**Background**

Packing lines in small factories still stack cartons on pallets by hand. They need a collaborative six-axis robot arm with a vacuum gripper, on a pedestal that stands between two pallets. People work beside it without a fence.

**Goals**

- Payload 20 kg, gripper included, at 1,700 mm reach; cartons up to 10 kg, in mixed sizes without a tool change.
- Stack 1,000 x 1,200 mm pallets (144 mm high) on both sides, with cartons from 250 mm tall, up to 1,500 mm above the floor.
- Every axis at least 100°/s; base and tool turn at least 300° each way.
- Repeat a position within ±0.1 mm, since the arm is also sold for machine tending.
- A stop or power cut must neither let the arm fall nor drop the carton.
- An operator can teach it by hand.

**Constraints**

- 1,000 a year; a middle-priced product.
- At most 900 mm between the two pallets. Station at most 350 kg, moved by a truck with forks 150 x 50 mm.
- The floor is concrete and takes M12 anchors.
- The existing controller supplies three 48 V rails (drive, safe, standby) and real-time Ethernet; average draw 500 W. Shop air is at 6 bar.
- Tool interface ISO 9409-1-80-6-M8. The arm must also fit customers' stands: six M10 threads on a 210 mm circle, the first at 30°, and two 8 mm dowels at (10, ±95) mm from its centre.
- Arm to IP54. ISO 10218-1 and ISO/TS 15066 apply.
- The maker has machining, sheet metal, welding and assembly shops, and regular suppliers of castings, forgings, extrusions, plastic and rubber parts, electronics, drives and pneumatics.

# The design

**Reach over two pallets**

I start with the stack, because it sets the pedestal. The flange hangs 137 mm under the wrist axis, and I allow 92 mm for the gripper. For a 1,500 mm stack the wrist must therefore rise to 1,729 mm. I split the reach into an 825 mm upper arm, a 746 mm forearm and a last 129 mm in the wrist, 1,700 together.

If I bolt the arm to a low floor frame, the shoulder axis J2 sits at about 420 mm. At the top layer it reaches only √(1571² − 1309²) + 129 = 998 mm outward. With the pallets' long sides along the station, a 200 mm carton in the far corner puts the pad about 1,410 mm from the base axis, so that layout fails. A lifting column would cure it, but adds a seventh drive to a middle-priced product. A fixed pedestal of 740 mm puts J2 at 970 mm, and the same sum gives 1,504 mm. That settles it.

**What each joint must hold**

At full reach the payload asks 20 × 9.81 × 1.7 = 334 N m of J2. My mass estimate for the links adds about 320, so roughly 650 N m. J3 carries 20 × 9.81 × 0.875 = 172 N m, plus about 105 from forearm and wrists: 277 N m. With the pad level, the payload asks J4 for 20 × 9.81 × 0.129 = 25 N m. Tilted, with the load's centre 100 mm past the flange, it asks 20 × 9.81 × 0.27 = 53 of 64; the wrist's own weight is still to be added.

Backlash decides the gear type. One arcminute at 1,700 mm is already 0.5 mm, five times the permitted error, so ordinary planetary gears are out and I take strain-wave gears with built-in crossed roller bearings. Three sizes cover six joints: size 45 for J1 and J2 (790 N m mean, 1,070 peak), size 32 for J3 (281, 459) and size 20 for the wrist (64, 107). Size 32 at the shoulder would save a variant, but 281 N m can't hold 650.

J2's motor gives 9.5 N m, and a steady lift takes 650 / (120 × 0.7) = 7.7 at an assumed 70 % efficiency. At 120°/s it turns at 20 × 120 = 2,400 rpm. J3 is the tight one: 277 against 281 leaves practically nothing, and its motor must give 277 / (121 × 0.7) = 3.27 of its 3.3 N m. With the tool pointing outward and the load's centre 100 mm past the flange, the payload alone asks 20 × 9.81 × 0.983 = 193 N m, which takes J3's gear and motor past their ratings, though not the gear past its peak. J3 must get the next gear size and a stronger motor, in a wider housing; J2 has over 100 N m to spare for the heavier elbow. I put this first on the test list.

Spring-applied brakes sit on the fast shafts, where they can be small. J2's holds 10 × 120 = 1,200 N m at the output, J3's 4 × 121 = 484.

**One joint, built six times**

All joints share one order: output flange, gear, front bearing, frameless motor, rear bearing plate, brake, two encoders, boards, cap. A steel tube on the output flange runs back through the hollow rotor. It carries the wires past the fast shaft and turns the output encoder. This second encoder gives the independent monitoring channel.

The housings are gravity die cast in A356 over sand cores. Pressure die casting can't easily form the cored cable way into the branch, and machining from solid wastes most of the block. Seats for gear, shaft seal and front bearing all open toward the mouth, so one set-up bores them in line. The output flanges of J1 to J5 are turned from 7075; rotor shafts are C45 with ground journals.

Links meet as a spigot in a socket with radial screws. An axial bolt flange would need a wider collar, with heads outside. At J2's peak the worst of 24 M6 screws sees 2 × 1,070 / (24 × 0.077) = 1,160 N. At a friction of 0.15 that takes 7.7 kN of preload, still to be shown for the cast threads. A rubber ring covers the screws, and at J1 to J5 carries a splash shield over the running gap.

The upper arm is a cast tube, narrowing to 136 mm across with a 7 mm wall. Even J2's full peak gives only 1,070,000 / 87,000 = 12 MPa there, where A356-T6 stands some 60 in fatigue, so the size is for stiffness. Caps are moulded ABS, their screws hidden under a peel-off badge.

**Wires inside, air outside**

Hanging the looms outside would be simpler, but they would snag people and cartons. They go through the cable tubes. At each joint that makes full turns, a slack coil of 2.5 or 3.5 turns winds like a clock spring. Slip rings for 20 A and Ethernet would cost more and wear.

The air can't follow: the wrist tubes have a 12 mm bore, and the loom needs it. One 12 mm hose runs outside through three sliding eyes, with its spare length in a bow behind the elbow. Wrapping it round the tool axis would spoil the turning range, so the air crosses J6 in a swivel, a collar over two O-rings.

**Holding mixed cartons**

Single suction cups would need setting for each carton. I use a foam pad of 406 x 296 mm with 80 cells of 18 mm, each fed through a 1 mm restrictor so that open cells leak little. With half the cells covered, a 10 kg carton needs 98 N / 10,180 mm² = 10 kPa to hang still. Two vacuum generators serve two zones. Their valves are open without power, and the air stays on in a stop, so the carton stays held.

**Keeping the station upright**

The pedestal is laser-cut and welded steel: a 12.7 mm deck 760 mm wide, and a 127 mm square post. I estimate 1,800 N m of overturning from a hard swing. The post sees 1,800,000 / 117,000 = 15 MPa, against 235 at yield; its welds' fatigue must be worked out. Tipping is the trouble. The feet stand 0.33 m from the base axis, so 300 kg holds only 300 × 9.81 × 0.33 = 970 N m. A frame with 0.55 m each side would exceed the 900 mm between pallets. Instead the two pallet guides become outriggers along the pallets' front edges. They move the nearest tipping line to 0.55 m, where the weight holds about 1,600 N m; M12 floor anchors in 14 mm holes take the rest. Those in the guides stand on the front tipping line, so against a forward fall the rear end needs two more. The post's top plate is ground after welding, so that the arm stands on a flat face.

**Building and reaching it again**

Each joint is built on the bench. The foot goes on the pedestal, then J1, J2, upper arm, J3, elbow, forearm and wrists, with the loom threaded at each step. The tool end, the caps and the gripper follow. A hatch in the column gives access to the cable gland. For service, a badge peels off, three screws free the cap, and the drive board lies open, with the encoder board under it.

**Check against the brief**

- 20 kg at 1,700 mm: J2 met on estimated masses, but to be checked again with the heavier elbow; J4 open with a tilted tool; J3 has no real margin with the pad level, to be tested; missed as a lasting load with the tool pointing outward.
- 10 kg cartons: met, 20 less an estimated 7.5 kg of gripper leaves 12.5. Grip on real, mixed cartons is to be tested.
- Pallets and stack height: met on reach, from the lowest pad height of 394 mm to the top layer; clearance to the cartons is to be tried.
- Speed: met against 100°/s at J1 and J2, rated 120, and in the wrist, 180; J3's 150 is its present drive's, and the bigger one must reach 100 too.
- Turning range: met at the joints, ±360° at base and tool; the hose's wrap round the base is to be tried. Only software limits the travel; there are no hard stops to protect the looms. Stops or safety-rated limits must be added.
- ±0.1 mm: to be tested.
- Stop and power cut: brakes exceed the static loads; the drop while they close is to be tested. The carton stays held as long as there is air. A power cut can stop the compressor too, so a tank with a check valve, still to be sized, must hold it until someone takes it off.
- Hand teaching: keys at the tool are there; how lightly the arm can be led is to be tested. ISO 10218-1 also asks for an enabling device and an emergency stop near the tool, both missing.
- Width between pallets: met, 792 mm of 900.
- Mass: to be weighed. I estimate 280 to 310 kg, but J3's bigger drive and the air tank come on top.
- Fork truck: missed as it stands. The pockets are 180 mm wide and open to 80 mm above the floor, but the robot's cable crosses the rear fork's path at about 60 mm, and the air hose hangs at about 80 over the front one; both must be drawn clear first. The cable and its rear gland must go above the pockets, and the hose tight under the beam, with its deck union further back so that it has room to bend up.
- Controller and air connections: met, by an M23 plug for rails and Ethernet and a 12 mm air union. 500 W average: missed on my planned currents, (10.5 + 0.45 + 0.5) × 48 = 550 W; the work cycle must be eased, then measured.
- Tool and stand interfaces: met, six M8 on 80 mm round a 50 mm recess; six holes for M10 on 210 mm from 30°, dowels at (10, ±95).
- IP54: to be tested; the joint under the foot has no gasket and needs a seal set in a groove.
- Contact safety and both standards: missed at full speed, else to be tested. 120°/s at full reach is 3.6 m/s, too fast for a blow with 20 kg; scanners must slow the arm near people. I sense collisions from motor current, which is cheaper and coarser than torque sensors.
- Price: not costed; it must be, for 1,000 a year.

One more weakness: in the last 10° of the elbow's backward fold, the air hose is pressed against the J1 housing. That may starve the gripper, so J3's software limit must end before it.

Not yet in the model that follows:
- These hold up its release: J3's drive, rear anchors, air tank, scanners, foot seal, elbow limit, room for the forks, travel stops, enabling device and emergency stop, lower power draw.

design.py (build123d, millimetres) builds the pieces and their assembly, and ends with product, the parts list, where each made piece names the folder of its shop programs. Its other words: bodies: what moves as one, the first standing still; joins: how the copies of a body hold; joints: a tree, each at 0 in the pose drawn; couples: gears, screws, belts and cables; order: each copy with the way it comes from, and how far; show: about six seconds of the product at work; stands: false if it is held, hung or bolted down; mounted: what a wall, door or bench holds; yearly: how many are made in a year; spec: the ratings, loads, sizes and flows of such a product; drives: what moves each axis; tools: tool points with their payload; unit: two parts of one bought reducer or screw; harnesses: wires and cables with their ends, holds and runs, cut to length. Part 1 of 4:

FILE: design.py
"""Six-axis collaborative arm, 20 kg at 1700 mm, with a foam vacuum gripper, on a palletising pedestal."""
import math
from collections import defaultdict, namedtuple
from functools import cache
from types import SimpleNamespace as Sizes

from build123d import *


# ---------------------------------------------------------------- skeleton
MOUNT_Z = 740  # height of the pedestal
SHOULDER_HEIGHT, UPPER_ARM, FOREARM, FLANGE_REACH = 230, 825, 746, 137
ELBOW_ANGLE, TOOL_ANGLE = 90, 7
ELBOW_RANGE = 165
GAP = 1  # running gap between two links
FIT = 0.015  # on the radius: a pilot under its turned bore
SLIDE = 0.05  # on the radius: a spigot under its milled bore
BORED = 0.01  # on the radius: an H7 seat over a bought gear or bearing
PRESS = 0.005  # on the radius: a ground k5 journal over its bearing's bore
STRETCH = 0.25  # on the radius: rubber is drawn so far into what it seals on
BOND = 0.03  # on the radius: a glue line
PITCH = {2.5: 0.45, 3: 0.5, 4: 0.7, 5: 0.8, 6: 1, 8: 1.25, 10: 1.5, 12: 1.75, 20: 2.5}
CLEAR = {2.5: 2.9, 3: 3.4, 4: 4.5, 5: 5.5, 6: 6.6, 8: 9, 10: 10.5, 12: 13.5}
HEAD = {2.5: 4.5, 3: 5.5, 4: 7, 5: 8.5, 6: 10, 8: 13, 10: 16, 12: 18}
KEY = {2.5: 2, 3: 2.5, 4: 3, 5: 4, 6: 5, 8: 6, 10: 8, 12: 10}

# ---------------------------------------------------------------- couplings
# A spigot in a socket, held by radial screws in a groove that a blue ring covers
LARGE_SOCKET = Sizes(name="Large", r=88.5, bore=77, depth=17, land=4, groove=11, sunk=1.5, screw=6, length=12, count=24)
MEDIUM_SOCKET = Sizes(name="Medium", r=74.5, bore=65, depth=14, land=3, groove=9.5, sunk=1.5, screw=5, length=12, count=16)
ELBOW_SOCKET = Sizes(name="Elbow", r=57, bore=49, depth=12, land=2, groove=8, sunk=1.2, screw=4, length=10, count=20)
SMALL_SOCKET = Sizes(name="Small", r=51, bore=43, depth=12, land=2, groove=8, sunk=1.2, screw=4, length=10, count=16)
LEDGE = 3  # the shoulder at the bottom of a socket
GROOVE_DRAFT = 0.3
RING_STRETCH, SHIELD_PLAY, SHIELD_T = 0.015, 0.6, 1  # a blue ring is moulded small by this share; at a joint it stands so far off the turning housing
CORD, GLAND_H, GLAND_L = 1.5, 1.2, 2.1  # an O-ring on a step at the end of each spigot, squeezed by 20 %
JOINT_SEAL_W = 5  # the lip seal in the mouth of each joint
PIN_D, PIN_L, PIN_PROUD, PIN_LINE, PIN_PLAY, KEYWAY_L = 4, 8, 2.5, 4, 0.03, 7  # a pin in each spigot finds a keyway in its socket, and clocks the link

# ---------------------------------------------------------------- joints
# In a joint's own frame the mouth of the housing is z = 0, +z runs to the cap, and the branch points along +x.
# The rear end of a joint, in two sizes: bearings, encoders, boards and cable tube, as radii
HEAVY = Sizes(name="Arm", journal=25, seat=32.5, bearing="6810", seal_w=8, hub=37, shaft_bore=16.5, tail=22, wave_screw=4, wave_pcr=20.5, wave_grip=5,
              wave_length=12, tube=15, tube_bore=12.5, tube_seat=18.5, tube_bearing="6706", motor_ring=(27, 33), output_ring=(18, 23), pillar_pcr=40,
              encoder_board=45, board=59, board_flat=56, board_hole=17.5, tongue=42, tongue_t=4, tongue_w=(9, 12), tube_seal=26, tube_seal_w=7, snap_groove=24.25, waves=6, strip=0.6, preload=190,
              sockets=Sizes(power=(42, 19), bus=(27, 13), motor=(-5, 42), brake=(-39, -27), encoder=(0, -47), lamp=(-20, -44), wrist=(33, -36)))
LIGHT = Sizes(name="Wrist", journal=15, seat=21, bearing="6806", seal_w=5, hub=24, shaft_bore=8.75, tail=12.5, wave_screw=2.5, wave_pcr=12, wave_grip=3.5,
              wave_length=8, tube=7.5, tube_bore=6, tube_seat=10.5, tube_bearing="6702", motor_ring=(17.5, 22), output_ring=(10.5, 15), pillar_pcr=26.5,
              encoder_board=32, board=41, board_flat=36, board_hole=10.5, tongue=24, tongue_t=3.5, tongue_w=(6, 6), tube_seal=15, tube_seal_w=5, snap_groove=14.5, waves=4, strip=0.5, preload=90,
              sockets=Sizes(power=(27, 12), bus=(17, 9), motor=(-3, 28), brake=(-27, -19), encoder=(0, -32)))
BEARING_W, TUBE_BEARING_W, SPRING_W, SPRING_FREE, PILOT, PILOT_STEP = 7, 4, 1.5, 2.4, 2, 0.25
SNAP_T, SNAP_B, SNAP_SLOT, SNAP_SUNK = 1.5, 2.3, 1.6, 0.6  # SW and SB snap rings: their section, their grooves' width, and the depth in a bore
DISC_FLOAT = 0.8  # a brake disc slides so far each way on its shaft
TUBE_FLOAT = 1  # the cable tube slides so far each way in its rear bearing, and the output hub on the tube; the stack strays by 0.7 at worst
GEAR_FACE, HAT_CAM_FACE = 3, 5.5  # inside the mouth: the face of the gear's output ring, and of a hat gear's wave generator
# The size 45 cup: its boss (face, radius, bore, thickness), the tapped ring that clamps the boss, their screws, and the output flange's web under them
CUP = Sizes(face=-7, boss=36, bore=18, boss_t=4.5, clamp_t=12.5, pcr=27, screw=12, length=25, count=8, web=9, pilot=1.5, room=60)
LOW_PILLAR, PILLAR_STUD, STACK_STUD, HUB_H, HUB_T, RING_T, BOARD_T, BRACKET_H = 15, 6, 25, 10.5, 5, 2.5, 1.6, 8  # a stack stud that bottoms in one pillar still holds the other
SWITCH_REACH, SWITCH_H, PAD_T, PAD_W, BRIDGE_W, BRIDGE_FOOT = 7, 1, 1.5, 6, 24, 4  # the power switches under the arm's drive board, and their heat bridge
MOUNT_ANGLE, MOUNT_DEPTH = -55, 5.5  # the tie mount that holds a wrist loom's coil, behind the socket
GUARD_BORE, GUARD_WALL, GUARD_DRAFT, GUARD_H = LIGHT.pillar_pcr + 3.3, 1.5, 0.3, LOW_PILLAR - 0.1  # the sleeve that keeps this coil out of the encoders
PILLAR_START, LEAD_ANGLE, BRAKE_LEAD_ANGLE, NOTCH_W, SHAFT_FLAT = 60, 180, 215, 12, 1

# Housings. rows: (z, half width, fullness) of the barrel; blend: width of the flare below, beside and above the branch;
# seam, slant: the plane on which the cap sits. The shoulder's gear is of the cup type, which at size 45 still lies inside a bearing and circular spline
# of 170; the others are of the hat type. Flexsplines and wave generators have catalogue sizes, motor and brake usual ones, as radii and z
LARGE = Sizes(name="Large", rear=HEAVY, socket=LARGE_SOCKET, branch_z=100, branch_x=119, blend=(9.5, 3, 14), seam=177, slant=21, top=242, edge=9, recess=58, wall=5.5,
              rows=((0, 88.5, 2), (50, 91.5, 2.1), (100, 92.5, 2.25), (150, 90.5, 2.4), (200, 85.5, 2.45), (252, 77.5, 2.45)),
              gear=45, cup=True, ratio=120, gear_r=85, race_r=69, flex_r=58.1, race=(13, 31), gear_top=50, gear_pcr=79, output_pcr=64.5, gear_screw=6, gear_screws=16, output_screws=24, rim=3, track=75,
              gear_length=50, output_screw=6, output_length=30, web=21, floor=64, front_bearing=61, stator_r=65, stator_bore=41, stack=(72, 116), winding=8, can=73, plate_screw=4,
              lip=2.5, brake_r=55, brake_h=22, brake_pcr=50, brake_screw=4, brake_length=25, top_pillar=45, rated=790, peak=1070, speed=120)
MEDIUM = Sizes(name="Medium", rear=HEAVY, socket=MEDIUM_SOCKET, branch_z=92, branch_x=104, blend=(15, 2.2, 14), seam=160, slant=21, top=210, edge=8, recess=49, wall=5,
               rows=((0, 74.5, 2), (45, 76.5, 2.1), (90, 77.5, 2.25), (130, 76, 2.35), (170, 72, 2.4), (210, 65, 2.4)),
               gear=32, cup=False, ratio=120, gear_r=71, race_r=55, flex_r=41, race=(20, 41.5), gear_top=45, gear_pcr=66, output_pcr=50, gear_screw=5, gear_screws=12, output_screws=16, rim=4, track=62.5,
               gear_length=35, output_screw=5, output_length=16, web=7, floor=56, front_bearing=44, stator_r=51, stator_bore=35, stack=(61, 85), winding=7, can=59, plate_screw=3,
               lip=2.5, brake_r=45, brake_h=18, brake_pcr=40, brake_screw=4, brake_length=20, top_pillar=50, rated=281, peak=459, speed=150)
SMALL = Sizes(name="Small", rear=LIGHT, socket=SMALL_SOCKET, branch_z=60, branch_x=68, blend=(7, 1.8, 7), seam=107, slant=23, top=153, edge=5, recess=35, wall=4,
              rows=((0, 51, 2), (30, 52.7, 2.1), (60, 53.5, 2.2), (90, 53, 2.25), (120, 51.5, 2.25), (153, 48.5, 2.2)),
              gear=20, cup=False, ratio=100, gear_r=45, race_r=35, flex_r=25.7, race=(13, 28.5), gear_top=31.5, gear_pcr=42, output_pcr=31, gear_screw=3, gear_screws=12, output_screws=16, rim=4, track=40,
              gear_length=25, output_screw=3, output_length=10, web=5, floor=39, front_bearing=28, stator_r=34, stator_bore=22, stack=(42, 58), winding=4, can=39.5, plate_screw=2.5,
              lip=1, brake_r=30.5, brake_h=12, brake_pcr=26.5, brake_screw=3, brake_length=16, top_pillar=30, rated=64, peak=107, speed=180)
ELBOW = Sizes(name="Elbow", rear=HEAVY, socket=ELBOW_SOCKET, branch_z=80, branch_x=95, blend=(8, 12, 9), seam=147, slant=0, top=164, edge=7, recess=50, wall=5,
              rows=((12.5, 74.5, 2), (40, 75, 2.05), (70, 75, 2.2), (105, 74, 2.35), (135, 72.5, 2.5), (164, 69.5, 2.5)), web=7, hand_hole=32, cap_seat=148.8)
JOINTS = (LARGE, LARGE, MEDIUM, SMALL, SMALL, SMALL)

for s in (LARGE, MEDIUM, SMALL):  # the stack, from the gear to the cap
    s.web_front = CUP.face - CUP.web if s.cup else GEAR_FACE - s.web
    s.cam_face, s.cam_back = (s.race[1] - 1, s.gear_top - 2) if s.cup else (HAT_CAM_FACE, s.race[0] + 1)
    s.shaft_front = s.cam_face + s.rear.tube_seal_w + 0.5 + s.rear.wave_screw + s.rear.wave_grip
    s.snap_z = s.front_bearing - SNAP_SLOT
    s.hub_front = s.front_bearing - 3 - s.rear.seal_w
    s.hub_back = s.front_bearing + BEARING_W + 2
    s.can_floor = s.stack[0] - s.winding - 1
    s.rear_bearing = s.stack[1] + s.winding + 1
    s.can_top = s.rear_bearing + PILOT
    s.plate_top = s.rear_bearing + BEARING_W + SPRING_W + s.lip
    s.tail_z = s.plate_top + 0.5 - DISC_FLOAT
    s.brake_top = s.plate_top + s.brake_h
    s.hub_z = s.brake_top + 0.5
    s.encoder_z = s.brake_top + LOW_PILLAR
    s.bracket_z = s.encoder_z + BOARD_T
    s.board_z = s.bracket_z + BRACKET_H
    s.cap_seat = s.board_z + BOARD_T + s.top_pillar
    s.lead_r = s.stator_r - 4

CAP_WALL, RECESS_DEPTH, BADGE_T, GASKET_T, GASKET_GAP, BOSS_FLOOR = 2.5, 3, 0.5, 3, 2, 2
RIB_ANGLES, RIB_W, RIB_T, RIB_NOSE, RIB_ROOT = (60, 120, 240, 300), 7, 1.8, 4, 1.5
CROWN_TOP, CROWN_RING_Z, CROWN_RING_H, CROWN_RING_W = 252, 246, 3.5, 7  # the J1 cap and its light ring
GATE_POCKET = (5, 8, 0.7)  # in the cap's ledge, for the vestige of the ring's gate
LAMP_R, LAMP_BOARD = 74, (75.5, 64)  # its four LEDs, and their board's radii

# ---------------------------------------------------------------- links, as (distance from the inner joint, radius)
UPPER_TUBE = Sizes(ends=(LARGE_SOCKET, MEDIUM_SOCKET), wall=7,
                   rows=((LARGE.branch_x, 88.5), (160, 86.5), (215, 82.5), (280, 77), (400, 70), (500, 68), (600, 70), (UPPER_ARM - MEDIUM.branch_x, 74.5)))
FORE_TUBE = Sizes(ends=(ELBOW_SOCKET, SMALL_SOCKET), wall=6,
                  rows=((ELBOW.branch_x, 57), (180, 52.5), (300, 48.5), (420, 46.5), (520, 46.5), (610, 48.5), (FOREARM - SMALL.branch_x, 51)))

# ---------------------------------------------------------------- foot
FOOT_H = SHOULDER_HEIGHT - LARGE.branch_z - GAP
FOOT_RIM = ((0, 119, 2.8), (14, 118.3, 2.8))
FOOT_ROWS = ((12, 118, 2.8), (35, 104, 2.5), (60, 95, 2.2), (85, 90.5, 2.05), (114, 88.5, 2))
FOOT_PCR, FOOT_SEAT, SCOOP_W, FOOT_DOWELS = 105, 18, 26, ((10, 95), (10, -95))
FOOT_SLOT = 10  # the second dowel stands in a slot
INLET_ANGLE, INLET_Z, INLET_R = 120, 46, 116  # the supply connector
POINT_R, POINT_Z, ANCHOR_ANGLE, EARTH_ANGLE = 88.5, 8, 150, 210  # two screws under the foot, for the loom's anchor and the earth wire
ANCHOR_W, ANCHOR_T, ANCHOR_TAIL, ANCHOR_REACH, ANCHOR_H, ANCHOR_TIE, ANCHOR_NOTCH = 10, 1.52, 6, 40, 48, 39, 2  # the bent strip that holds a loom in foot and elbow

# ---------------------------------------------------------------- tool end, in the frame of J6
FLANGE_Z = SMALL.branch_z - FLANGE_REACH
FLANGE_T, FLANGE_PCR, FLANGE_RECESS, FLANGE_RECESS_H = 15, 40, 25, 6.2  # ISO 9409-1-80-6-M8
FLANGE_BACK = FLANGE_Z + FLANGE_T
HALO_H, HALO_PLAY, NECK_R, TOOL_BORE = 9, 0.3, 48, 34
PORT_Z, PORT_R, PORT_ANGLES, PAD_ANGLE = -32, 49.5, (225, 273), 143
# The air crosses J6 in a swivel. This joint's blue ring is a collar that stays with the housing and carries the hose; between two O-rings it feeds
# a channel round the tool body's journal, and two drillings lead from there to the tee's port
JOURNAL_R, JOURNAL_Z, JOURNAL_PLAY, AIR_ANGLE, AIR_WAY, AIR_Z, TEE_PORT_Z = 48.5, -13.5, 0.05, 270, 5.5, -7.4, -18.5
SWIVEL_SEALS, SWIVEL_GROOVE, CUP_PLUG_H, CUP_PLUG_TIGHT = (AIR_Z + 4.5, AIR_Z - 4.5), 2, 2.5, 0.1
COLLAR_R, COLLAR_Z, RISER_R, RISER_BOSS, RISER_FILLET, RISER_STUD = 52.6, (JOURNAL_Z + 0.2, 1.5), 65, 8, 10, 5.5
TOOL_BOARD_R, TOOL_BOARD_PCR, SPACER_H = 31, 26, 4
TOOL_SOCKETS = Sizes(power=(12, 14), bus=(20, 1), serial=(-21, -2), io=(0, -14), keys=(-11, 13))

# ---------------------------------------------------------------- nets of the plugs, from pin 1 onward
BUS_IN, BUS_OUT = ("IN_TX+", "IN_TX-", "IN_RX+", "IN_RX-"), ("OUT_TX+", "OUT_TX-", "OUT_RX+", "OUT_RX-")
STANDBY, SAFE = "STANDBY", "SAFE"  # pins 5 and 6 of the drive boards' bus plugs: the 48 V that no stop cuts, and the 48 V of brakes and gate drivers; 7 and 8 take the screens
PHASES, BRAKE_NETS = ("U", "V", "W"), ("ARMED", "BRAKE")
ENCODER_NETS = ("+5V", "GND", "SCK", "MISO", "MOSI", "CS_MOTOR", "+5V", "GND", "SSI_CLOCK", "SSI_DATA")  # the motor's encoder to the controller, the output's to the monitor
XT60_POLES, VH_POLES = (2, 1), (1, 2)  # the pins of plus and minus: an XT60's pin 1 is its chamfered end, marked minus
TOOL_NETS, SERIAL_NETS = ("TOOL_FEED", "GND", "OUT1", "OUT2", "IN1", "IN2"), ("TOOL_FEED", "GND", "485A", "485B")
KEY_NETS, LAMP_NETS = ("GND", "KEY1", "KEY2", "KEY3", "KEY_LAMP"), ("+5V", "LIGHT")

# ---------------------------------------------------------------- gripper, with the top of its plate at z = 0
ADAPTER_R, ADAPTER_T, POST_R, POST_H, POST_X, POST_Y = 55, 12, 8.5, 36, 38, 22
PLATE_L, PLATE_W, PLATE_T, PLATE_CORNER = 406, 296, 12.7, 15
SHEET_T, SHEET_GAP, FLOOR_T, FOAM_T = 0.5, 0.42, 3.04, 28
CELL_X, CELL_Y, COLUMNS, LINES, CELL_D, RESTRICTOR_D = 38, 35, 10, 8, 18, 1
CHANNEL_W, CHANNEL_H, MANIFOLD_END, SUCTION_D = 15.9, 5, 185, 14
EJECTOR_X, EJECTOR_W, EJECTOR_L, EJECTOR_H, EJECTOR_SCREWS = 119, 122, 230, 42, (76, 130)
AIR_Y, SENSE_TOP, SENSE_SIDE, EJECTOR_PORT, DISPLAY_Z = -85, (-30, -88), -68, (30, -85), 32
LINK_X, LINK_PLUG = 38, (9, 14, 18)  # a generator's two chaining sockets, in its back, and their plug
FITTING_H, RISER_H, TEE_ARM, TEE_STUD, GRIP, STUB_GAP, REDUCER_L = 16, 30, 22, 5, 12, 20, 38
STUB_BEND = 10  # the main hose draws the union toward the forearm
TEE_Z = 121
BANJO_DROP, BANJO_REACH = TEE_Z + FLANGE_Z - ADAPTER_T - POST_H - TEE_PORT_Z, -AIR_Y - SMALL_SOCKET.r
TOOL_PLUG_D, TOOL_PLUG_RISE, TOOL_PLUG_TAIL, TOOL_PLUG_LEAN, PLUG_NUT_L = 14, 24, 34, 28, 10
GRIPPER_PLUG_RISE, GRIPPER_PLUG_TAIL, LEAD_D = 26, 18, 4
TIE_SPOTS, TIE_W, TIE_T, TIE_TURN = (0.26, 0.35), 4.8, 1.3, 45  # two ties hold the cable's spare loop: their places as shares of the right bow
HOSE_D, BRANCH_D, STRAP_W, STRAP_T, EYE_WALL, EYE_L = 12, 10, 22, 2, 5, 24
EYE_BORE = {"Upper": 18, "Elbow": 26, "Wrist": 18}  # the spare bow runs into the elbow's eye from changing sides
STRAPS = {"Upper": (UPPER_TUBE, 458, 30), "Elbow": (FORE_TUBE, 135, 76), "Wrist": (FORE_TUBE, 540, 85)}  # link, place on it, height of the hose over it
EYE_LEAN = {"Upper": (40, -38, 0), "Wrist": (0, -35, 0)}  # these eyes lead the hose: up from the side and on behind the arm, and low over the wrist

# ---------------------------------------------------------------- pedestal
DECK_W, DECK_L, DECK_Y, DECK_Z, DECK_T, SKIRT_T, SKIRT_CLEAR = 760, 1400, 100, 190, 12.7, 6.35, 20
SKIRT_H = DECK_Z - DECK_T - SKIRT_CLEAR
BEAM, BEAM_WALL, BEAM_Y, BEAM_L = 76.2, 4.76, 190, DECK_W - 2 * SKIRT_T
LEG_D, LEG_H, LEG_SPAN = 50, 90, (660, 1300)
FRONT_Y, NOSE_L, NOSE_GAP = DECK_Y - DECK_L / 2, 110, 1.5  # the deck's front strip is a plate of its own
HANDLE_SPAN, HANDLE_Y, HANDLE, HANDLE_WELL, HANDLE_T = (520, 800), 25, (55, 110), (38, 76), 3
VENT_X, PANEL_X, PANEL, PANEL_LAP, AIR_INPUT = -130, 60, (160, 102), 15, (-275, 130)
# The pallet guides lie on the floor as outriggers, and each takes two of the site's M12 floor anchors. They put the nearest tipping line 0.55 m from J1:
# the station's weight then holds 1600 N m of the 1800 from J2's peak torque. The far anchors take the rest as 130 N, and J1's 1200 N m of braking as 500 N each.
GUIDE_L, GUIDE_H, GUIDE_W, GUIDE_T, GUIDE_RIB, GUIDE_ANCHORS, GUIDE_WINDOW = 755, 139.7, 57.15, 6.35, 330, (170, 690), (85, 50, 96, 40, 8)
GUIDE_SLOT, GUIDE_EYES, GUIDE_EYE_H, GUIDE_EYE_D = (30, 62, 44, 12), (135, 440), 85, 8  # as the window: along, height, length, width
FORK_SPAN, FORK_POCKET = 580, (180, 60)
GUIDE_BEND, GUIDE_END_T, GUIDE_BOLTS, BLOCK_L, BLOCK_H = 9, 12.7, 60, 220, 95
COLUMN_POST, COLUMN_WALL, SLAB_T, SOLE, SOLE_PCR = 127, 6.35, 15.88, 344, 152
TOP_T = 15.5  # ground flat after welding
COLUMN_POST_H = MOUNT_Z - DECK_Z - SLAB_T - TOP_T
COVER, COVER_H, COVER_CORNER, COVER_T, LID_T, LID_OPENING, COVER_FLANGE, BULKHEAD_Y = 390, 494, 30, 1.52, 3.04, 160, 20, 160
BULKHEAD_NOSE, BULKHEAD_SHANK, BULKHEAD_HOLE, GROMMET_D = 16, 26, 20.5, 19
# The robot's cable drops from its plug through a grommet in the lid and a split gland in the deck, and leaves by a second gland in the rear skirt
CABLE_D, PLUG_D, PLUG_ELBOW, PLUG_TAIL, CABLE_BORE, CABLE_HOLE = 14, 28, 49, 50, 32, 40
GLAND_AT, OUTLET_Z, GLAND_D, GLAND_HEAD, GLAND_SHANK, GLAND_NUT, GLAND_ROOM = (-120, 120), 65, 32, 30, 20, 6, 56
HATCH, HATCH_Y, HATCH_Z, HATCH_LAP = (250, 330), 20, 195, 12  # in the column's side; through it the gland is tightened
LATCH_SPAN, LATCH, LATCH_HOLE = (180, 250), (28, 54), (22, 46)
# The service panel's feed-throughs: places from its middle, flange, body, and how far the body stands out
COUPLERS = {"Network coupler": Sizes(spots=((-52, 34),), flange=(36, 20), body=(16, 14), proud=1),
            "Serial coupler": Sizes(spots=((0, 34), (50, 34)), flange=(36, 13), body=(19, 9), proud=3),
            "Sensor coupler": Sizes(spots=((0, -4), (50, -4), (0, -34), (50, -34)), flange=(32, 14), body=(14, 10), proud=6),
            "Capped coupler": Sizes(spots=((-52, -28),), flange=(46, 30), body=(28, 28), proud=18)}
REGULATOR_Y, REGULATOR_Z, REGULATOR_OFF, REGULATOR_PORT, REGULATOR_ELBOW = -80, 450, 50, 45, 26

BASE = (Align.CENTER, Align.CENTER, Align.MIN)
HANG = (Align.CENTER, Align.CENTER, Align.MAX)
UP, DOWN = (0, 0, 1), (0, 0, -1)

# ================================================================ features
# A set of like holes. mouths: planes that look out of the work. kind: "plain", "tap" or "ream". recess: (d, depth) of a counterbore; sink: d of a countersink.
Holes = namedtuple("Holes", "mouths d depth kind through recess sink pitch", defaults=("plain", True, None, None, None))


def polar(r, angle, z=0):
    return Vector(r * math.cos(math.radians(angle)), r * math.sin(math.radians(angle)), z)


def angles(count, start=0):
    return [start + 360 * k / count for k in range(count)]


def circle_of(r, count, z, out, start=0):
    return [Plane(polar(r, a, z), z_dir=out) for a in angles(count, start)]


def grid_of(x, y, z, out, centre=(0, 0)):
    return [Plane((centre[0] + i * x / 2, centre[1] + k * y / 2, z), z_dir=out) for i, k in ((-1, -1), (1, -1), (1, 1), (-1, 1))]


def spokes(r, z, ways, frame=Location()):
    return [Plane(frame * Plane(polar(r, a, z), x_dir=UP, z_dir=polar(1, a)).location) for a in ways]


def pitch_of(holes):
    return holes.pitch or PITCH[holes.d]


def drill(*sets):
    """Cuts sets of holes into the piece in hand; a blind thread has its tap drill three pitches deeper."""
    for h in sets:
        r = h.d / 2
        if h.recess:
            wall = [(h.recess[0] / 2, 1), (h.recess[0] / 2, -h.recess[1]), (r, -h.recess[1])]
        else:
            wall = [(h.sink / 2, 0), (r, r - h.sink / 2)] if h.sink else [(r, 0)]
        wall.append((r, -h.depth))
        if h.kind == "tap" and not h.through:
            wall += [(r - pitch_of(h) / 2, -h.depth), (r - pitch_of(h) / 2, -h.depth - 3 * pitch_of(h))]
        cutter = Solid.revolve(section([(0, wall[0][1]), *wall, (0, wall[-1][1])]), 360, Axis.Z)
        add([mouth.location * cutter for mouth in h.mouths], mode=Mode.SUBTRACT)


def section(profile):
    return Face(Wire.make_polygon([(r, 0, z) for r, z in profile]))


def turn(profile, mode=Mode.ADD, frame=Location()):
    """Revolves a profile of (r, z) about the frame's axis."""
    revolve(frame * section(profile), Axis.Z.located(frame), mode=mode)


def band(inner, outer, z0, z1):
    return [(inner, z0), (outer, z0), (outer, z1), (inner, z1)]


def chamfered(profile, size=0.4):
    """An anticlockwise profile with a lead-in on each square outside corner."""
    out = []
    for a, b, c in zip(profile[-1:] + profile, profile, profile[1:] + profile[:1]):
        u, v = (Vector(b) - Vector(a)), (Vector(c) - Vector(b))
        if b[0] > 0 and u.normalized().cross(v.normalized()).Z > 0.99 and min(u.length, v.length) > 2.2 * size:
            out += [(p.X, p.Y) for p in (Vector(b) - u.normalized() * size, Vector(b) + v.normalized() * size)]
        else:
            out.append(b)
    return out


def turned(profile, *holes):
    with BuildPart() as piece:
        turn(profile)
        drill(*holes)
    return piece.part


def hexagon(across_flats, z0, z1, mode=Mode.ADD):
    with BuildSketch(Plane.XY.offset(z0)) as outline:
        RegularPolygon(across_flats / 2, 6, major_radius=False)
    extrude(outline.sketch, z1 - z0, mode=mode)


def loop(points):
    return Wire([Edge.make_spline(list(points), periodic=True, parameters=list(range(len(points) + 1)))])


def squircle_r(half, fullness, angle):
    way = polar(1, angle)
    return half / (abs(way.X) ** fullness + abs(way.Y) ** fullness) ** (1 / fullness)


def squircle(z, half, fullness):
    """A circle (fullness 2) that grows toward a rounded square."""
    return loop([polar(squircle_r(half, fullness, a), a, z) for a in angles(24, 165)])


@cache
def barrel(rows, wall=0):
    return Solid.make_loft([squircle(z, half - wall, fullness) for z, half, fullness in rows])


def between(solid, z0=None, z1=None):
    if z0 is not None:
        solid = solid.split(Plane.XY.offset(z0), Keep.TOP)
    return solid if z1 is None else solid.split(Plane.XY.offset(z1), Keep.BOTTOM)


# ================================================================ couplings
# In a socket's own frame its end face is z = 0 and the spigot comes from +z.
def branch_end(s):
    return Plane((s.branch_x, 0, s.branch_z), x_dir=UP, z_dir=(1, 0, 0)).location


def screw_line(k):
    return k.land + k.groove / 2


def screw_seat(k):
    return k.r - k.sunk - k.screw - 0.2


def screw_angles(k):
    return angles(k.count, 180 / k.count)


def collar_profile(k):
    back, floor = -k.land - k.groove, k.r - k.sunk
    return [(0, back - 1), (floor, back - 1), (k.r - 0.3, back - 0.1), (floor, back + GROOVE_DRAFT), (floor, -k.land - GROOVE_DRAFT), (k.r, -k.land), (k.r, 0), (0, 0)]


def socket_profile(k):
    return [(0, -k.depth), (k.bore, -k.depth), (k.bore, -0.5), (k.bore + 0.5, 0), (0, 0)]


def socket_holes(k, frame):
    """Counterbored from the floor of the ring's groove."""
    floor = k.r - k.sunk
    return Holes(spokes(floor, -screw_line(k), screw_angles(k), frame), CLEAR[k.screw], floor - k.bore + 0.5, recess=(HEAD[k.screw] + 0.5, floor - screw_seat(k)))


def spigot_holes(k, frame, wall):
    return Holes(spokes(k.bore, -screw_line(k), screw_angles(k), frame), k.screw, wall + 0.5, "tap")


def pin_hole(k, frame):
    return Holes(spokes(k.bore, -PIN_LINE, [0], frame), PIN_D, PIN_L - PIN_PROUD + 0.5, "ream", False)


def keyway(k, frame):
    with BuildSketch(Plane(frame)) as outline:
        SlotCenterPoint((k.bore, 0), (k.bore + PIN_PROUD, 0), PIN_D + PIN_PLAY)
    extrude(outline.sketch, -KEYWAY_L, mode=Mode.SUBTRACT)


def gland_r(k):
    return k.bore - GLAND_H


def spigot_seal(k):
    """The O-ring, as it lies behind the screws and the keyway."""
    with BuildPart() as piece:
        Torus(k.bore - GLAND_H / 2, CORD / 2)
    return piece.part


def ring_profile(k, lip):
    """A blue ring covers the screws in its groove; at a joint it runs on over the gap, without touching, and keeps splashes off the lip seal."""
    back, front, floor, shield = 0.05 - k.land - k.groove, -k.land - 0.05, (k.r - k.sunk) * (1 - RING_STRETCH), k.r + SHIELD_PLAY
    crest = [(k.r + 0.5, back), (shield + SHIELD_T, back + 1), (shield + SHIELD_T, GAP + 1.5), (shield, GAP + 1.5), (shield, front)] if lip else [(k.r + 0.2, back), (k.r + 0.2, front)]
    return [(floor, back + GROOVE_DRAFT), *crest, (floor, front - GROOVE_DRAFT)]


# ================================================================ housings
def seam_plane(s):
    lean = math.radians(s.slant)
    return Plane((0, 0, s.seam), x_dir=(math.cos(lean), 0, math.sin(lean)), z_dir=(-math.sin(lean), 0, math.cos(lean)))


def flare(s):
    """The branch: round at the ring, and flaring all round until it runs into the barrel."""
    k, (below, beside, above) = s.socket, s.blend
    skin = max(barrel(s.rows).faces(), key=lambda face: face.area)
    ribs = []
    for a in angles(36, 5):
        out = Vector(0, math.sin(math.radians(a)), -math.cos(math.radians(a)))
        width = beside * out.Y ** 2 + (above if out.Z > 0 else below) * out.Z ** 2
        centre = Vector(0, 0, s.branch_z)
        spot, normal = max(skin.find_intersection_points(Axis(centre + out * (k.r + width), (1, 0, 0))), key=lambda hit: hit[0].X)
        toe = spot - normal * (0.45 - 0.3 * out.Z ** 2)
        start = centre + out * k.r + Vector(s.branch_x - k.land - k.groove, 0, 0)
        knee = start + Vector((toe - start).dot(normal) / normal.X, 0, 0)
        ribs.append([start * (1 - t) ** 2 + knee * (2 * t * (1 - t)) + toe * t ** 2 for t in (0, 0.2, 0.4, 0.6, 0.8, 1)] + [centre + out * k.r / 2])
    *hoops, root = [loop(points) for points in zip(*ribs)]
    faces = [*Shell.make_loft(hoops).faces(), *Shell.make_loft([hoops[-1], root], ruled=True).faces(), Face(hoops[0]), Face(root)]
    return Solid(Shell(faces)).fix()


def housing_skin(s):
    """Barrel, branch and collar, up to the top of the cap."""
    with BuildPart() as skin:
        add(barrel(s.rows))
        add(flare(s))
        turn(collar_profile(s.socket), frame=branch_end(s))
    return skin.part


def branch_room(s):
    """The branch's wall thickens toward the socket."""
    k = s.socket
    wide, narrow = k.r - s.wall, k.bore - LEDGE
    return [(0, -s.branch_x), (wide, -s.branch_x), (wide, -0.55 * s.branch_x), (narrow, -k.depth - 1), (narrow, 1), (0, 1)]


def housing_room(s, stock=0):
    """The cored room behind the gear: round the motor's can, and out through the branch as the way for the cables."""
    with BuildPart() as room:
        add(between(barrel(s.rows, s.wall), s.floor))
        turn(branch_room(s), frame=branch_end(s))
        turn([(0, 0), (s.gear_r + 5, 0), (s.gear_r + 5, s.floor), (s.can + 1, s.floor), (s.can, s.can_top + stock), (0, s.can_top + stock)], Mode.SUBTRACT)
    return room.part


def housing_bores(s):
    """The seats of gear, shaft seal and front bearing all open to the mouth, so that one chucking bores them; those of stator and bearing plate open to the cap."""
    e, gear, seat, ledge, pilot = s.rear, s.gear_r + BORED, s.rear.seat + BORED, s.front_bearing + BEARING_W, s.stator_r + PILOT_STEP
    front_hub, rear_hub = ([], [(e.hub, s.hub_back), (e.hub, s.can_floor)]) if s.cup else ([(e.hub, s.gear_top), (e.hub, s.hub_front)], [])  # inside the winding, or inside the hat
    return [(0, 0), (gear + 0.5, 0), (gear, 0.5), (gear, s.gear_top), *front_hub, (seat + 0.5, s.hub_front), (seat, s.hub_front + 0.5),
            (seat, s.snap_z), (e.seat + SNAP_SUNK, s.snap_z), (e.seat + SNAP_SUNK, s.front_bearing), (seat, s.front_bearing), (seat, ledge), (e.seat - 2.5, ledge),
            (e.seat - 2.5, s.hub_back), *rear_hub, (s.stator_r - 1, s.can_floor), (s.stator_r - 1, s.stack[0]),
            (s.stator_r + BOND, s.stack[0]), (s.stator_r + BOND, s.rear_bearing - 0.5), (pilot, s.rear_bearing - 0.5), (pilot, s.can_top - 0.3), (pilot + 0.3, s.can_top), (0, s.can_top)]


def gear_screws(s, z, out):
    return circle_of(s.gear_pcr, s.gear_screws, z, out, 180 / s.gear_screws)


def housing_holes(s):
    return (Holes(gear_screws(s, s.gear_top, DOWN), s.gear_screw, s.floor - s.gear_top, "tap"),
            Holes(circle_of((s.stator_r + s.can) / 2, 4, s.can_top, UP, 45), s.plate_screw, 10, "tap", False),
            socket_holes(s.socket, branch_end(s)))


def housing(s):
    with BuildPart() as piece:
        add(housing_skin(s))
        split(bisect_by=seam_plane(s), keep=Keep.BOTTOM)
        add(housing_room(s), mode=Mode.SUBTRACT)
        turn(housing_bores(s), Mode.SUBTRACT)
        turn(socket_profile(s.socket), Mode.SUBTRACT, branch_end(s))
        keyway(s.socket, branch_end(s))
        drill(*housing_holes(s))
    return piece.part


ELBOW_MOUTH = Rot(180, 0, 0)


def elbow_room():
    k, narrow = MEDIUM_SOCKET, MEDIUM_SOCKET.bore - LEDGE
    with BuildPart() as room:
        add(between(barrel(ELBOW.rows, ELBOW.wall), k.depth + 10, ELBOW.seam - ELBOW.web))
        turn([(0, -1), (narrow, -1), (narrow, k.depth + 3), (narrow + 6, k.depth + 10), (ELBOW.hand_hole, k.depth + 12), (ELBOW.hand_hole, ELBOW.seam + 1), (0, ELBOW.seam + 1)])
        turn(branch_room(ELBOW), frame=branch_end(ELBOW))
    return room.part


def elbow_holes():
    return (Holes(circle_of(HEAVY.pillar_pcr, 3, ELBOW.seam, UP, PILLAR_START), 3, ELBOW.web, "tap"),
            Holes(circle_of(ANCHOR_REACH + 6, 1, ELBOW.seam, UP, 90), 4, ELBOW.web, "tap"),  # for the loom's anchor
            socket_holes(MEDIUM_SOCKET, ELBOW_MOUTH), socket_holes(ELBOW_SOCKET, branch_end(ELBOW)))


def make_elbow_bend():
    with BuildPart() as piece:
        add(housing_skin(ELBOW))
        turn(collar_profile(MEDIUM_SOCKET), frame=ELBOW_MOUTH)
        split(bisect_by=seam_plane(ELBOW), keep=Keep.BOTTOM)
        add(elbow_room(), mode=Mode.SUBTRACT)
        turn(socket_profile(MEDIUM_SOCKET), Mode.SUBTRACT, ELBOW_MOUTH)
        turn(socket_profile(ELBOW_SOCKET), Mode.SUBTRACT, branch_end(ELBOW))
        keyway(MEDIUM_SOCKET, ELBOW_MOUTH)
        keyway(ELBOW_SOCKET, branch_end(ELBOW))
        drill(*elbow_holes())
    return piece.part


# ================================================================ caps
def domed(s, wall, top, edge):
    """The barrel up to a flat top with a round edge."""
    solid = between(barrel(s.rows, wall), None, top if top < s.rows[-1][0] else None)
    return solid.fillet(edge, solid.edges().sort_by(Axis.Z)[-1:])


def dish(s, top, wall=0):
    """The recess for the badge, in the outline of the cap."""
    fullness = s.rows[-1][2]
    return barrel(((top - RECESS_DEPTH - wall, s.recess - 2 + wall / 2, fullness), (top + 1, s.recess + 0.7 + 1.2 * wall, fullness)))


def cap_outside(s, crown=False):
    top = CROWN_TOP if crown else s.top
    floor = s.cap_seat + BOSS_FLOOR
    with BuildPart() as outside:
        if crown:
            add(between(barrel(s.rows), None, CROWN_RING_Z))
            with BuildSketch(Plane((outside.faces().sort_by(Axis.Z)[-1].bounding_box().max.X, 0, CROWN_RING_Z))):
                RectangleRounded(*GATE_POCKET[:2], 1.5)
            extrude(amount=-GATE_POCKET[2], mode=Mode.SUBTRACT)
            add(between(domed(s, CROWN_RING_W, top, 2), CROWN_RING_Z - 1))
            drill(Holes([Plane(polar(LAMP_R, a, CROWN_RING_Z)) for a in angles(4)], 3, CAP_WALL))  # windows for the light
        else:
            add(domed(s, 0, top, s.edge))
        add(dish(s, top), mode=Mode.SUBTRACT)
        for a in angles(3, PILLAR_START):  # screw pockets under the badge
            turn([(0, s.cap_seat), (1.7, s.cap_seat), (1.7, floor), (3.2, floor), (3.6, top), (0, top)], Mode.SUBTRACT, Pos(polar(s.rear.pillar_pcr, a)))
    return outside.part


def cap_ribs(s, width, height):
    """Ribs whose noses reach into the housing, so that a knock on the cap doesn't bend the pillars."""
    wall = max(barrel(s.rows, s.wall).faces(), key=lambda face: face.area)
    ribs = []
    for a in RIB_ANGLES:
        out = polar(1, a)
        ray = Axis((0, 0, s.seam), (out.X, out.Y, out.X * math.tan(math.radians(s.slant))))
        rim = max((spot for spot, _ in wall.find_intersection_points(ray)), key=out.dot)
        tip = Plane(rim + out * (width / 2 - RIB_W - 0.6) - Vector(0, 0, RIB_NOSE), x_dir=out)
        ribs.append(Solid.extrude_taper(Face.make_rect(width, RIB_T, tip), (0, 0, height), -0.5))
    return ribs


def rib_root(s, a, top):
    """The two fillets between a rib and the wall, lofted along the wall's curve."""
    wall, out = max(barrel(s.rows, CAP_WALL - 0.1).faces(), key=lambda face: face.area), polar(1, a)
    low, sections = s.seam + s.socket.r * out.X * math.tan(math.radians(s.slant)) - RIB_NOSE, []
    for z in (low + (top - 2 - low) * k / 3 for k in range(4)):
        spot, normal = max(wall.find_intersection_points(Axis((0, 0, z), out)), key=lambda hit: hit[0].dot(out))
        with BuildSketch(Plane(spot, x_dir=out)) as tee:
            with Locations((0.6, 0)):
                Rectangle(RIB_ROOT + 1.15, RIB_T - 0.15 + 2 * (z - low) * math.tan(math.radians(0.5)), align=(Align.MAX, Align.CENTER))
            Rectangle(1, 7, rotation=math.degrees(math.asin(out.cross(normal).Z)), align=(Align.MIN, Align.CENTER))
            fillet(tee.vertices().sort_by_distance((0, 0))[:2], RIB_ROOT)
        sections.append(tee.sketch.wire())
    return Solid.make_loft(sections)


def cap_room(s, crown=False):
    top = CROWN_TOP if crown else s.top
    roots = [] if s is ELBOW else [rib_root(s, a, CROWN_RING_Z if crown else top) for a in RIB_ANGLES]
    with BuildPart() as room:
        if crown:
            add(between(barrel(s.rows, CAP_WALL), None, CROWN_RING_Z - CAP_WALL))
            add(between(barrel(s.rows, CROWN_RING_W + CAP_WALL), CROWN_RING_Z - 2 * CAP_WALL, top - CAP_WALL))
        else:
            add(domed(s, CAP_WALL, top - CAP_WALL, s.edge - CAP_WALL))
        add(dish(s, top, CAP_WALL), mode=Mode.SUBTRACT)
        for a in angles(3, PILLAR_START):
            turn([(0, s.cap_seat), (4.8, s.cap_seat), (5.3, top), (0, top)], Mode.SUBTRACT, Pos(polar(s.rear.pillar_pcr, a)))
        add(cap_feet(s) if s is ELBOW else cap_ribs(s, 2 * RIB_W, top - s.seam + 25), mode=Mode.SUBTRACT)
        if roots:
            add(roots, mode=Mode.SUBTRACT)
    return room.part


def sprue_hole(s, crown=False):
    """Under the badge"""
    return Holes([Plane.XY.offset((CROWN_TOP if crown else s.top) - RECESS_DEPTH)], 5, CAP_WALL)


def cap_feet(s):
    """What reaches past the gasket: the ribs' noses, or the bosses of the elbow's cap, which has no pillars."""
    if s is not ELBOW:
        return cap_ribs(s, RIB_W, RIB_NOSE + GASKET_GAP + 3)
    foot = turned(band(1.7, 4.7, s.seam, s.cap_seat + 0.5))
    return [Pos(polar(s.rear.pillar_pcr, a)) * foot for a in angles(3, PILLAR_START)]


def cap(s, crown=False):
    with BuildPart() as piece:
        add(cap_outside(s, crown))
        split(bisect_by=seam_plane(s).offset(GASKET_GAP), keep=Keep.TOP)
        add(cap_room(s, crown), mode=Mode.SUBTRACT)
        for foot in cap_feet(s):
            add(foot)
        drill(sprue_hole(s, crown))
    return piece.part


def badge(s):
    with BuildPart() as piece:
        extrude(Face(squircle(0, s.recess - 2.3, s.rows[-1][2])), BADGE_T, dir=UP)
    return piece.part


def gasket(s):
    """Closed-cell foam, squeezed by a third."""
    plane = seam_plane(s).offset(GASKET_GAP - GASKET_T / 2)
    outer, inner = [plane.to_local_coords(barrel(s.rows, wall).split(plane, Keep.BOTTOM).faces().filter_by(GeomType.PLANE).sort_by(Axis.Z)[-1]) for wall in (0.6, 3.9)]
    with BuildPart() as piece:
        extrude(outer, GASKET_T, dir=UP)
        extrude(inner, GASKET_T, dir=UP, mode=Mode.SUBTRACT)
    return piece.part


def make_crown_light_ring():
    with BuildPart() as piece:
        add(between(barrel(LARGE.rows), CROWN_RING_Z, CROWN_RING_Z + CROWN_RING_H))
        add(barrel(LARGE.rows, CROWN_RING_W - 0.15), mode=Mode.SUBTRACT)
    return piece.part


# ================================================================ the made parts of a joint
def dish_r(s):
    """The hollow in the output flange's back: round the heads of a hat gear's screws, or inside those of the cup gear's bearing."""
    return s.output_pcr + (-HEAD[s.output_screw] / 2 - 1.5 if s.cup else HEAD[s.output_screw] / 2 + 0.5)


def output_flange_profile(s):
    """Spigot with the O-ring's step, the lip seal's track, and a rim that centres on the gear's ground output ring; the cup's boss has a seat of its own."""
    k, bore, back, rim = s.socket, s.rear.tube + 1, -GAP - s.socket.depth, GEAR_FACE + s.rim
    floor = CUP.face + CUP.pilot
    face = [(CUP.room, GEAR_FACE), (CUP.room, floor), (CUP.boss + BORED, floor), (CUP.boss + BORED, CUP.face), (bore, CUP.face)] if s.cup else [(bore, GEAR_FACE)]
    return chamfered([(bore, s.web_front), (dish_r(s), s.web_front), (dish_r(s), back), (gland_r(k), back), (gland_r(k), back + GLAND_L), (k.bore - SLIDE, back + GLAND_L),
                      (k.bore - SLIDE, -GAP), (s.track, -GAP), (s.track, rim), (s.race_r + BORED, rim), (s.race_r + BORED, GEAR_FACE), *face], 0.5)


def cup_screws(z, out):
    return circle_of(CUP.pcr, CUP.count, z, out, 180 / CUP.count)


def output_flange_holes(s):
    k = s.socket
    radial = spigot_holes(k, Pos(0, 0, -GAP), 1.5 * k.screw if s.cup else k.bore - dish_r(s))._replace(through=not s.cup)
    boss = [Holes(cup_screws(CUP.face, UP), CLEAR[CUP.screw], CUP.web)] if s.cup else []
    return Holes(circle_of(s.output_pcr, s.output_screws, GEAR_FACE, UP), CLEAR[s.output_screw], s.web), *boss, radial, pin_hole(k, Pos(0, 0, -GAP))


def tube_track(s):
    """The cable tube's ground diameter, bonded into the output flange and running in the inner seal: its radius and its two ends."""
    return s.rear.tube + 1 - FIT, s.web_front, s.cam_face + s.rear.tube_seal_w


def cable_tube_profile(s):
    """Collar with a flared mouth for the wires, track with a ramp for the seal's lip, body, and the journal on which encoder hub and bearing slide."""
    e, (track, front, back), step, end = s.rear, tube_track(s), s.hub_z + HUB_H - HUB_T - TUBE_FLOAT, s.bracket_z + TUBE_BEARING_W + 0.5
    return chamfered([(e.tube_bore + 1.5, front - 2), (e.tube + 2.5, front - 2), (e.tube + 2.5, front), (track, front), (track, back),
                      (e.tube + 0.5, back + 2), (e.tube + 0.5, step), (e.tube - FIT, step), (e.tube - FIT, end), (e.tube_bore, end), (e.tube_bore, front + 0.5)])


def rotor_shaft_profile(s):
    """Journal for wave generator, seal and front bearing; collar and seat of the rotor; rear journal; tail for brake and encoder."""
    e, shoulder, end = s.rear, s.front_bearing + BEARING_W, s.hub_z + HUB_H - HUB_T - TUBE_FLOAT
    journal, seat = e.journal + PRESS, e.journal + 1.5
    return chamfered([(e.shaft_bore, s.shaft_front), (journal, s.shaft_front), (journal, shoulder), (seat, shoulder), (seat, s.stack[0] - 2),
                      (seat + 1.5, s.stack[0] - 2), (seat + 1.5, s.stack[0]), (seat - BOND, s.stack[0]), (seat - BOND, s.rear_bearing), (journal, s.rear_bearing),
                      (journal, s.tail_z), (e.tail - FIT, s.tail_z), (e.tail - FIT, end), (e.shaft_bore, end)])


def rotor_shaft_holes(s):
    e = s.rear
    return Holes(circle_of(e.wave_pcr, 4, s.shaft_front, DOWN, 45), e.wave_screw, e.wave_length - e.wave_grip + 1.5, "tap", False)


def rotor_shaft(s):
    with BuildPart() as piece:
        turn(rotor_shaft_profile(s))
        turn(band(s.rear.snap_groove, s.rear.seat, s.snap_z, s.front_bearing), Mode.SUBTRACT)
        with Locations((s.rear.tail - SHAFT_FLAT, 0, s.tail_z)):  # the flat that drives brake disc and encoder hub
            Box(5, 30, 40, align=(Align.MIN, Align.CENTER, Align.MIN), mode=Mode.SUBTRACT)
        drill(rotor_shaft_holes(s))
    return piece.part


def bearing_plate_profile(s):
    """The rear bearing floats in it, under the wave spring."""
    e, under, pilot = s.rear, s.plate_top - s.lip, s.stator_r + PILOT_STEP - FIT
    return chamfered([(e.seat + FIT, s.rear_bearing), (pilot, s.rear_bearing), (pilot, s.can_top), (s.can, s.can_top), (s.can, s.plate_top),
                      (e.seat - 2.5, s.plate_top), (e.seat - 2.5, under), (e.seat + FIT, under)])


def bridge_screws(z):
    return [Plane((HEAVY.sockets.motor[0] + side * BRIDGE_W / 4, LARGE.can - 5, z)) for side in (-1, 1)]


def bearing_plate_holes(s):
    bridge = [Holes(bridge_screws(s.plate_top), 4, s.plate_top - s.can_top, "tap")] if s is LARGE else []
    return (Holes(circle_of((s.stator_r + s.can) / 2, 4, s.plate_top, UP, 45), CLEAR[s.plate_screw], s.plate_top - s.can_top),
            Holes(circle_of(s.brake_pcr, 3, s.plate_top, UP), s.brake_screw, s.plate_top - s.rear_bearing, "tap"), *bridge)

def bearing_plate(s):
    with BuildPart() as piece:
        turn(bearing_plate_profile(s))
        with BuildSketch(Plane.XY.offset(s.rear_bearing)):  # notch for the motor's leads
            with Locations(polar(s.lead_r + 10, LEAD_ANGLE)):
                SlotCenterToCenter(20, NOTCH_W, rotation=LEAD_ANGLE)
        extrude(amount=20, mode=Mode.SUBTRACT)
        drill(*bearing_plate_holes(s))
    return piece.part


def heat_bridge_profile():
    """As (y, z): a foot on the bearing plate, a leg past the brake, and a shelf with a rib under each row of switches."""
    s, middle = LARGE, HEAVY.sockets.motor[1]
    leg, under, shelf, top = s.brake_r + 1.5, s.bracket_z + 0.8, s.board_z - 4.6, s.board_z - SWITCH_H - 0.8 * PAD_T
    ribs = [spot for y in (middle + SWITCH_REACH, middle - SWITCH_REACH) for spot in ((y + PAD_W / 2, shelf), (y + PAD_W / 2, top), (y - PAD_W / 2, top), (y - PAD_W / 2, shelf))]
    return [(leg, s.plate_top), (s.can, s.plate_top), (s.can, s.plate_top + BRIDGE_FOOT), (leg + 6, s.plate_top + BRIDGE_FOOT), (leg + 6, shelf), *ribs[:-1], (ribs[-1][0], under), (leg, under)]


def heat_bridge_holes():
    return Holes(bridge_screws(LARGE.plate_top + BRIDGE_FOOT), CLEAR[4], BRIDGE_FOOT)


def make_heat_bridge():
    """Leads the 17 W of a large joint's power switches into its housing."""
    with BuildPart() as piece:
        with BuildSketch(Plane.YZ.offset(HEAVY.sockets.motor[0])):
            Polygon(*heat_bridge_profile(), align=None)
        extrude(amount=BRIDGE_W / 2, both=True)
        fillet(piece.edges().filter_by(Axis.X), 0.5)
        drill(heat_bridge_holes())
    return piece.part


def motor_hub_profile(e):
    inner, outer = e.motor_ring
    room = e.output_ring[1] + 1
    return chamfered([(e.tail, 0), (outer, 0), (outer, HUB_H), (inner - BOND, HUB_H), (inner - BOND, HUB_H + 1.2), (room, HUB_H + 1.2), (room, HUB_T), (e.tail, HUB_T)], 0.3)


def motor_hub_holes(e):
    """Its own set screw, and the way to the output hub's."""
    outer = e.motor_ring[1]
    return Holes(spokes(outer, HUB_T / 2, [0]), 3, outer - e.tail + 0.5, "tap"), Holes(spokes(outer, HUB_H - HUB_T / 2, [180]), 2.5, outer - e.output_ring[1] - 0.5)


def output_hub_holes(e):
    """With this set screw slack, output flange and cable tube draw out forward, and the brake comes off to the rear."""
    return Holes(spokes(e.output_ring[1], HUB_H - HUB_T / 2, [180]), 3, e.output_ring[1] - e.tube + 0.5, "tap")


def output_hub_profile(e):
    """Carries the inner ring, level with the motor's. Only its set screw holds it along the tube: it touches neither shoulder nor bearing."""
    inner, outer = e.output_ring
    return chamfered([(e.tube, HUB_H - HUB_T), (outer, HUB_H - HUB_T), (outer, HUB_H), (inner - BOND, HUB_H), (inner - BOND, HUB_H + 1.2), (e.tube, HUB_H + 1.2)], 0.3)


def bracket_outside(e):
    """Collar, three arms with spacing bosses, and two tongues for cable ties: one at the tube's mouth, one at the way to the branch."""
    with BuildPart() as piece:
        turn([(0, 0), (e.tube_seat + 2.2, 0), (e.tube_seat + 2, 7.5), (0, 7.5)])
        for a, reach, width in [(0, e.board_flat + 1.2 + e.tongue_t, e.tongue_w[1] + 0.4), *((a, e.pillar_pcr, 6) for a in angles(3, PILLAR_START))]:
            with BuildSketch():
                Rectangle(reach, width, rotation=a, align=(Align.MIN, Align.CENTER))
            extrude(amount=e.tongue_t, taper=1)
        with PolarLocations(e.pillar_pcr, 3, PILLAR_START):
            Cone(3.7, 3.5, BRACKET_H, align=BASE)
        for x, z, width in zip((-e.tube_bore - 0.3 - e.tongue_t / 2, e.board_flat + 1 + e.tongue_t / 2), (7.5, e.tongue_t), e.tongue_w):
            with BuildSketch(Plane((x, 0, z))):
                RectangleRounded(e.tongue_t, width, 1)
            extrude(amount=e.tongue - z, taper=0.7)
        drill(Holes(circle_of(e.pillar_pcr, 3, BRACKET_H, UP, PILLAR_START), CLEAR[3], BRACKET_H))
    return piece.part


def bracket_room(e):
    """The seat of the tube's bearing, whose outer ring the encoder board shuts in, and the mouth for the wires."""
    depth = TUBE_BEARING_W + 0.1
    return [(0, 0), (e.tube_seat + 0.3, 0), (e.tube_seat + FIT, 0.3), (e.tube_seat + FIT, depth), (e.tube_seat - 1, depth), (e.tube_seat - 1.1, 5.5),
            (e.tube_bore + 0.1, 5.5), (e.tube_bore, 7.5), (0, 7.5)]


def cable_bracket(e):
    with BuildPart() as piece:
        add(bracket_outside(e))
        turn(bracket_room(e), Mode.SUBTRACT)
    return piece.part


def make_encoder_guard():
    """It stands on the brake with its narrow end, round the three low pillars, and the encoder board shuts it in."""
    wide = GUARD_BORE + GUARD_DRAFT
    return turned([(wide, 0), (wide + GUARD_WALL, 0), (GUARD_BORE + GUARD_WALL, GUARD_H), (GUARD_BORE, GUARD_H)])


# ================================================================ the bought parts of a joint
def raceway(r, z0, z1, depth):
    """The parting of two bearing rings, round the rolling elements."""
    middle = (z0 + z1) / 2
    return [(r, z0), (r, middle - depth), (r + depth, middle), (r, middle + depth), (r, z1)]


def inner_ring(bore, r, z0, z1, depth):
    return [(bore, z0 + 0.3), (bore + 0.3, z0), *raceway(r, z0, z1, depth), (bore + 0.3, z1), (bore, z1 - 0.3)]


def outer_ring(r, outside, z0, z1, depth):
    return [(outside - 0.3, z0), (outside, z0 + 0.3), (outside, z1 - 0.3), (outside - 0.3, z1), *raceway(r + 0.05, z0, z1, depth)[::-1]]


def ball_bearing(bore, outside, width):
    parting = bore + 0.38 * (outside - bore)
    return turned(inner_ring(bore, parting, 0, width, width / 5)), turned(outer_ring(parting, outside, 0, width, width / 5))


def gear_screw_holes(s):
    return Holes(gear_screws(s, s.gear_top, UP), CLEAR[s.gear_screw], s.gear_top - s.race[0])


def output_threads(s):
    return Holes(circle_of(s.output_pcr, s.output_screws, GEAR_FACE, DOWN), s.output_screw, s.output_length - s.web + 2, "tap")


def crossed_roller_bearing(s):
    """Round a cup, the inner ring reaches forward to the output flange."""
    race = (*s.race, s.gear / 9)
    outer = turned(outer_ring(s.race_r, s.gear_r, *race), gear_screw_holes(s))
    if not s.cup:
        return turned(inner_ring(s.flex_r + 1.5, s.race_r, *race)), outer
    back = s.race[1] - 0.5
    return turned([(CUP.room, GEAR_FACE), (s.race_r - 0.4, GEAR_FACE), (s.race_r, GEAR_FACE + 0.4), *raceway(s.race_r, *race)[1:-1], (s.race_r, back), (CUP.room, back)], output_threads(s)), outer


def circular_spline(s):
    """The cup gear's is clamped between bearing and housing; the hat gear's is its output."""
    if s.cup:
        return turned(chamfered(band(s.flex_r + 0.1, s.gear_r, s.race[1], s.gear_top)), gear_screw_holes(s))
    return turned(chamfered(band(s.flex_r + 0.1, s.race_r, GEAR_FACE, s.race[0])), output_threads(s))


def cup_threads():
    return Holes(cup_screws(CUP.face, DOWN), CUP.screw, CUP.boss_t + CUP.clamp_t, "tap", recess=(CLEAR[CUP.screw], CUP.boss_t))


def flexspline(s):
    """Toothed sleeve and diaphragm, with the cup's boss and clamp ring or the hat's brim."""
    wall, rim = s.gear / 50, s.race_r + 3
    if s.cup:
        floor, clamp = CUP.face + CUP.boss_t, CUP.face + CUP.boss_t + CUP.clamp_t
        return turned([(CUP.bore, CUP.face), (CUP.boss - 0.4, CUP.face), (CUP.boss, CUP.face + 0.4), (CUP.boss, floor - wall), (s.flex_r, floor - wall), (s.flex_r, s.gear_top - 1),
                       (s.flex_r - wall, s.gear_top - 1), (s.flex_r - wall, floor), (CUP.boss - 0.5, floor), (CUP.boss - 0.5, clamp), (CUP.bore, clamp)], cup_threads())
    return turned([(s.flex_r - wall, GEAR_FACE + 2), (s.flex_r, GEAR_FACE + 2), (s.flex_r, s.gear_top - 1 - wall), (rim, s.gear_top - 1 - wall), (rim, s.race[1]),
                   (s.gear_r, s.race[1]), (s.gear_r, s.gear_top - 0.5), (s.gear_r - 0.5, s.gear_top), (rim, s.gear_top), (rim, s.gear_top - 1), (s.flex_r - wall, s.gear_top - 1)], gear_screw_holes(s))


def wave_generator(s):
    """Cam and thin bearing; its hub has a seat for the inner seal, and a pilot for the rotor shaft."""
    e, r, face, back, end = s.rear, s.flex_r - s.gear / 50 - 0.05, s.cam_face, s.cam_back, s.shaft_front + PILOT
    floor = face + e.tube_seal_w
    return turned([(e.shaft_bore, floor), (e.tube_seal, floor), (e.tube_seal, face + 0.4), (e.tube_seal + 0.4, face), (r, face), (r, back), (0.85 * r, back),
                   (0.85 * r, back - 2), (e.journal + 3, back - 2), (e.journal + 3, end), (e.journal + FIT, end), (e.journal + FIT, s.shaft_front), (e.shaft_bore, s.shaft_front)],
                  Holes(circle_of(e.wave_pcr, 4, floor, DOWN, 45), CLEAR[e.wave_screw], s.shaft_front - floor, recess=(HEAD[e.wave_screw] + 0.3, s.shaft_front - e.wave_grip - floor)))


def stator(s):
    """Twelve wound teeth in a laminated yoke."""
    (z0, z1), yoke = s.stack, s.stator_r - 0.2 * (s.stator_r - s.stator_bore)
    with BuildPart() as piece:
        turn(chamfered(band(s.stator_bore + 1.5, s.stator_r - 1.6, z0 - s.winding, z1 + s.winding), 1))
        turn(band(s.stator_bore, yoke, z0, z1))
        with PolarLocations(s.stator_r / 2, 12, LEAD_ANGLE + 15):
            Box(s.stator_r, 1.5, 2 * s.can_top, mode=Mode.SUBTRACT)
        turn(band(yoke, s.stator_r, z0, z1))
    return piece.part


def rotor(s):
    """Fourteen magnets on a yoke."""
    outside = s.stator_bore - 0.6
    with BuildPart() as piece:
        turn(chamfered(band(s.rear.journal + 1.5, outside, *s.stack)))
        with PolarLocations(outside, 14):
            Box(4, outside / 14, 2 * s.can_top, mode=Mode.SUBTRACT)
    return piece.part


def brake_threads(s):
    return Holes(circle_of(s.rear.pillar_pcr, 3, s.brake_top, UP, PILLAR_START), 3, 6.5, "tap")


def brake_body(s):
    """Pressure plate, the slot for the disc, armature, springs and coil."""
    bore, slot, z = s.rear.tail + 4, s.brake_pcr - 3.5, s.plate_top
    return turned([(bore, z), (s.brake_r, z), (s.brake_r, s.brake_top), (bore, s.brake_top), (bore, z + 4.7), (slot, z + 4.7), (slot, z + 2), (bore, z + 2)],
                  Holes(circle_of(s.brake_pcr, 3, s.brake_top, UP), CLEAR[s.brake_screw], s.brake_h, recess=(HEAD[s.brake_screw] + 0.5, s.brake_screw)), brake_threads(s))
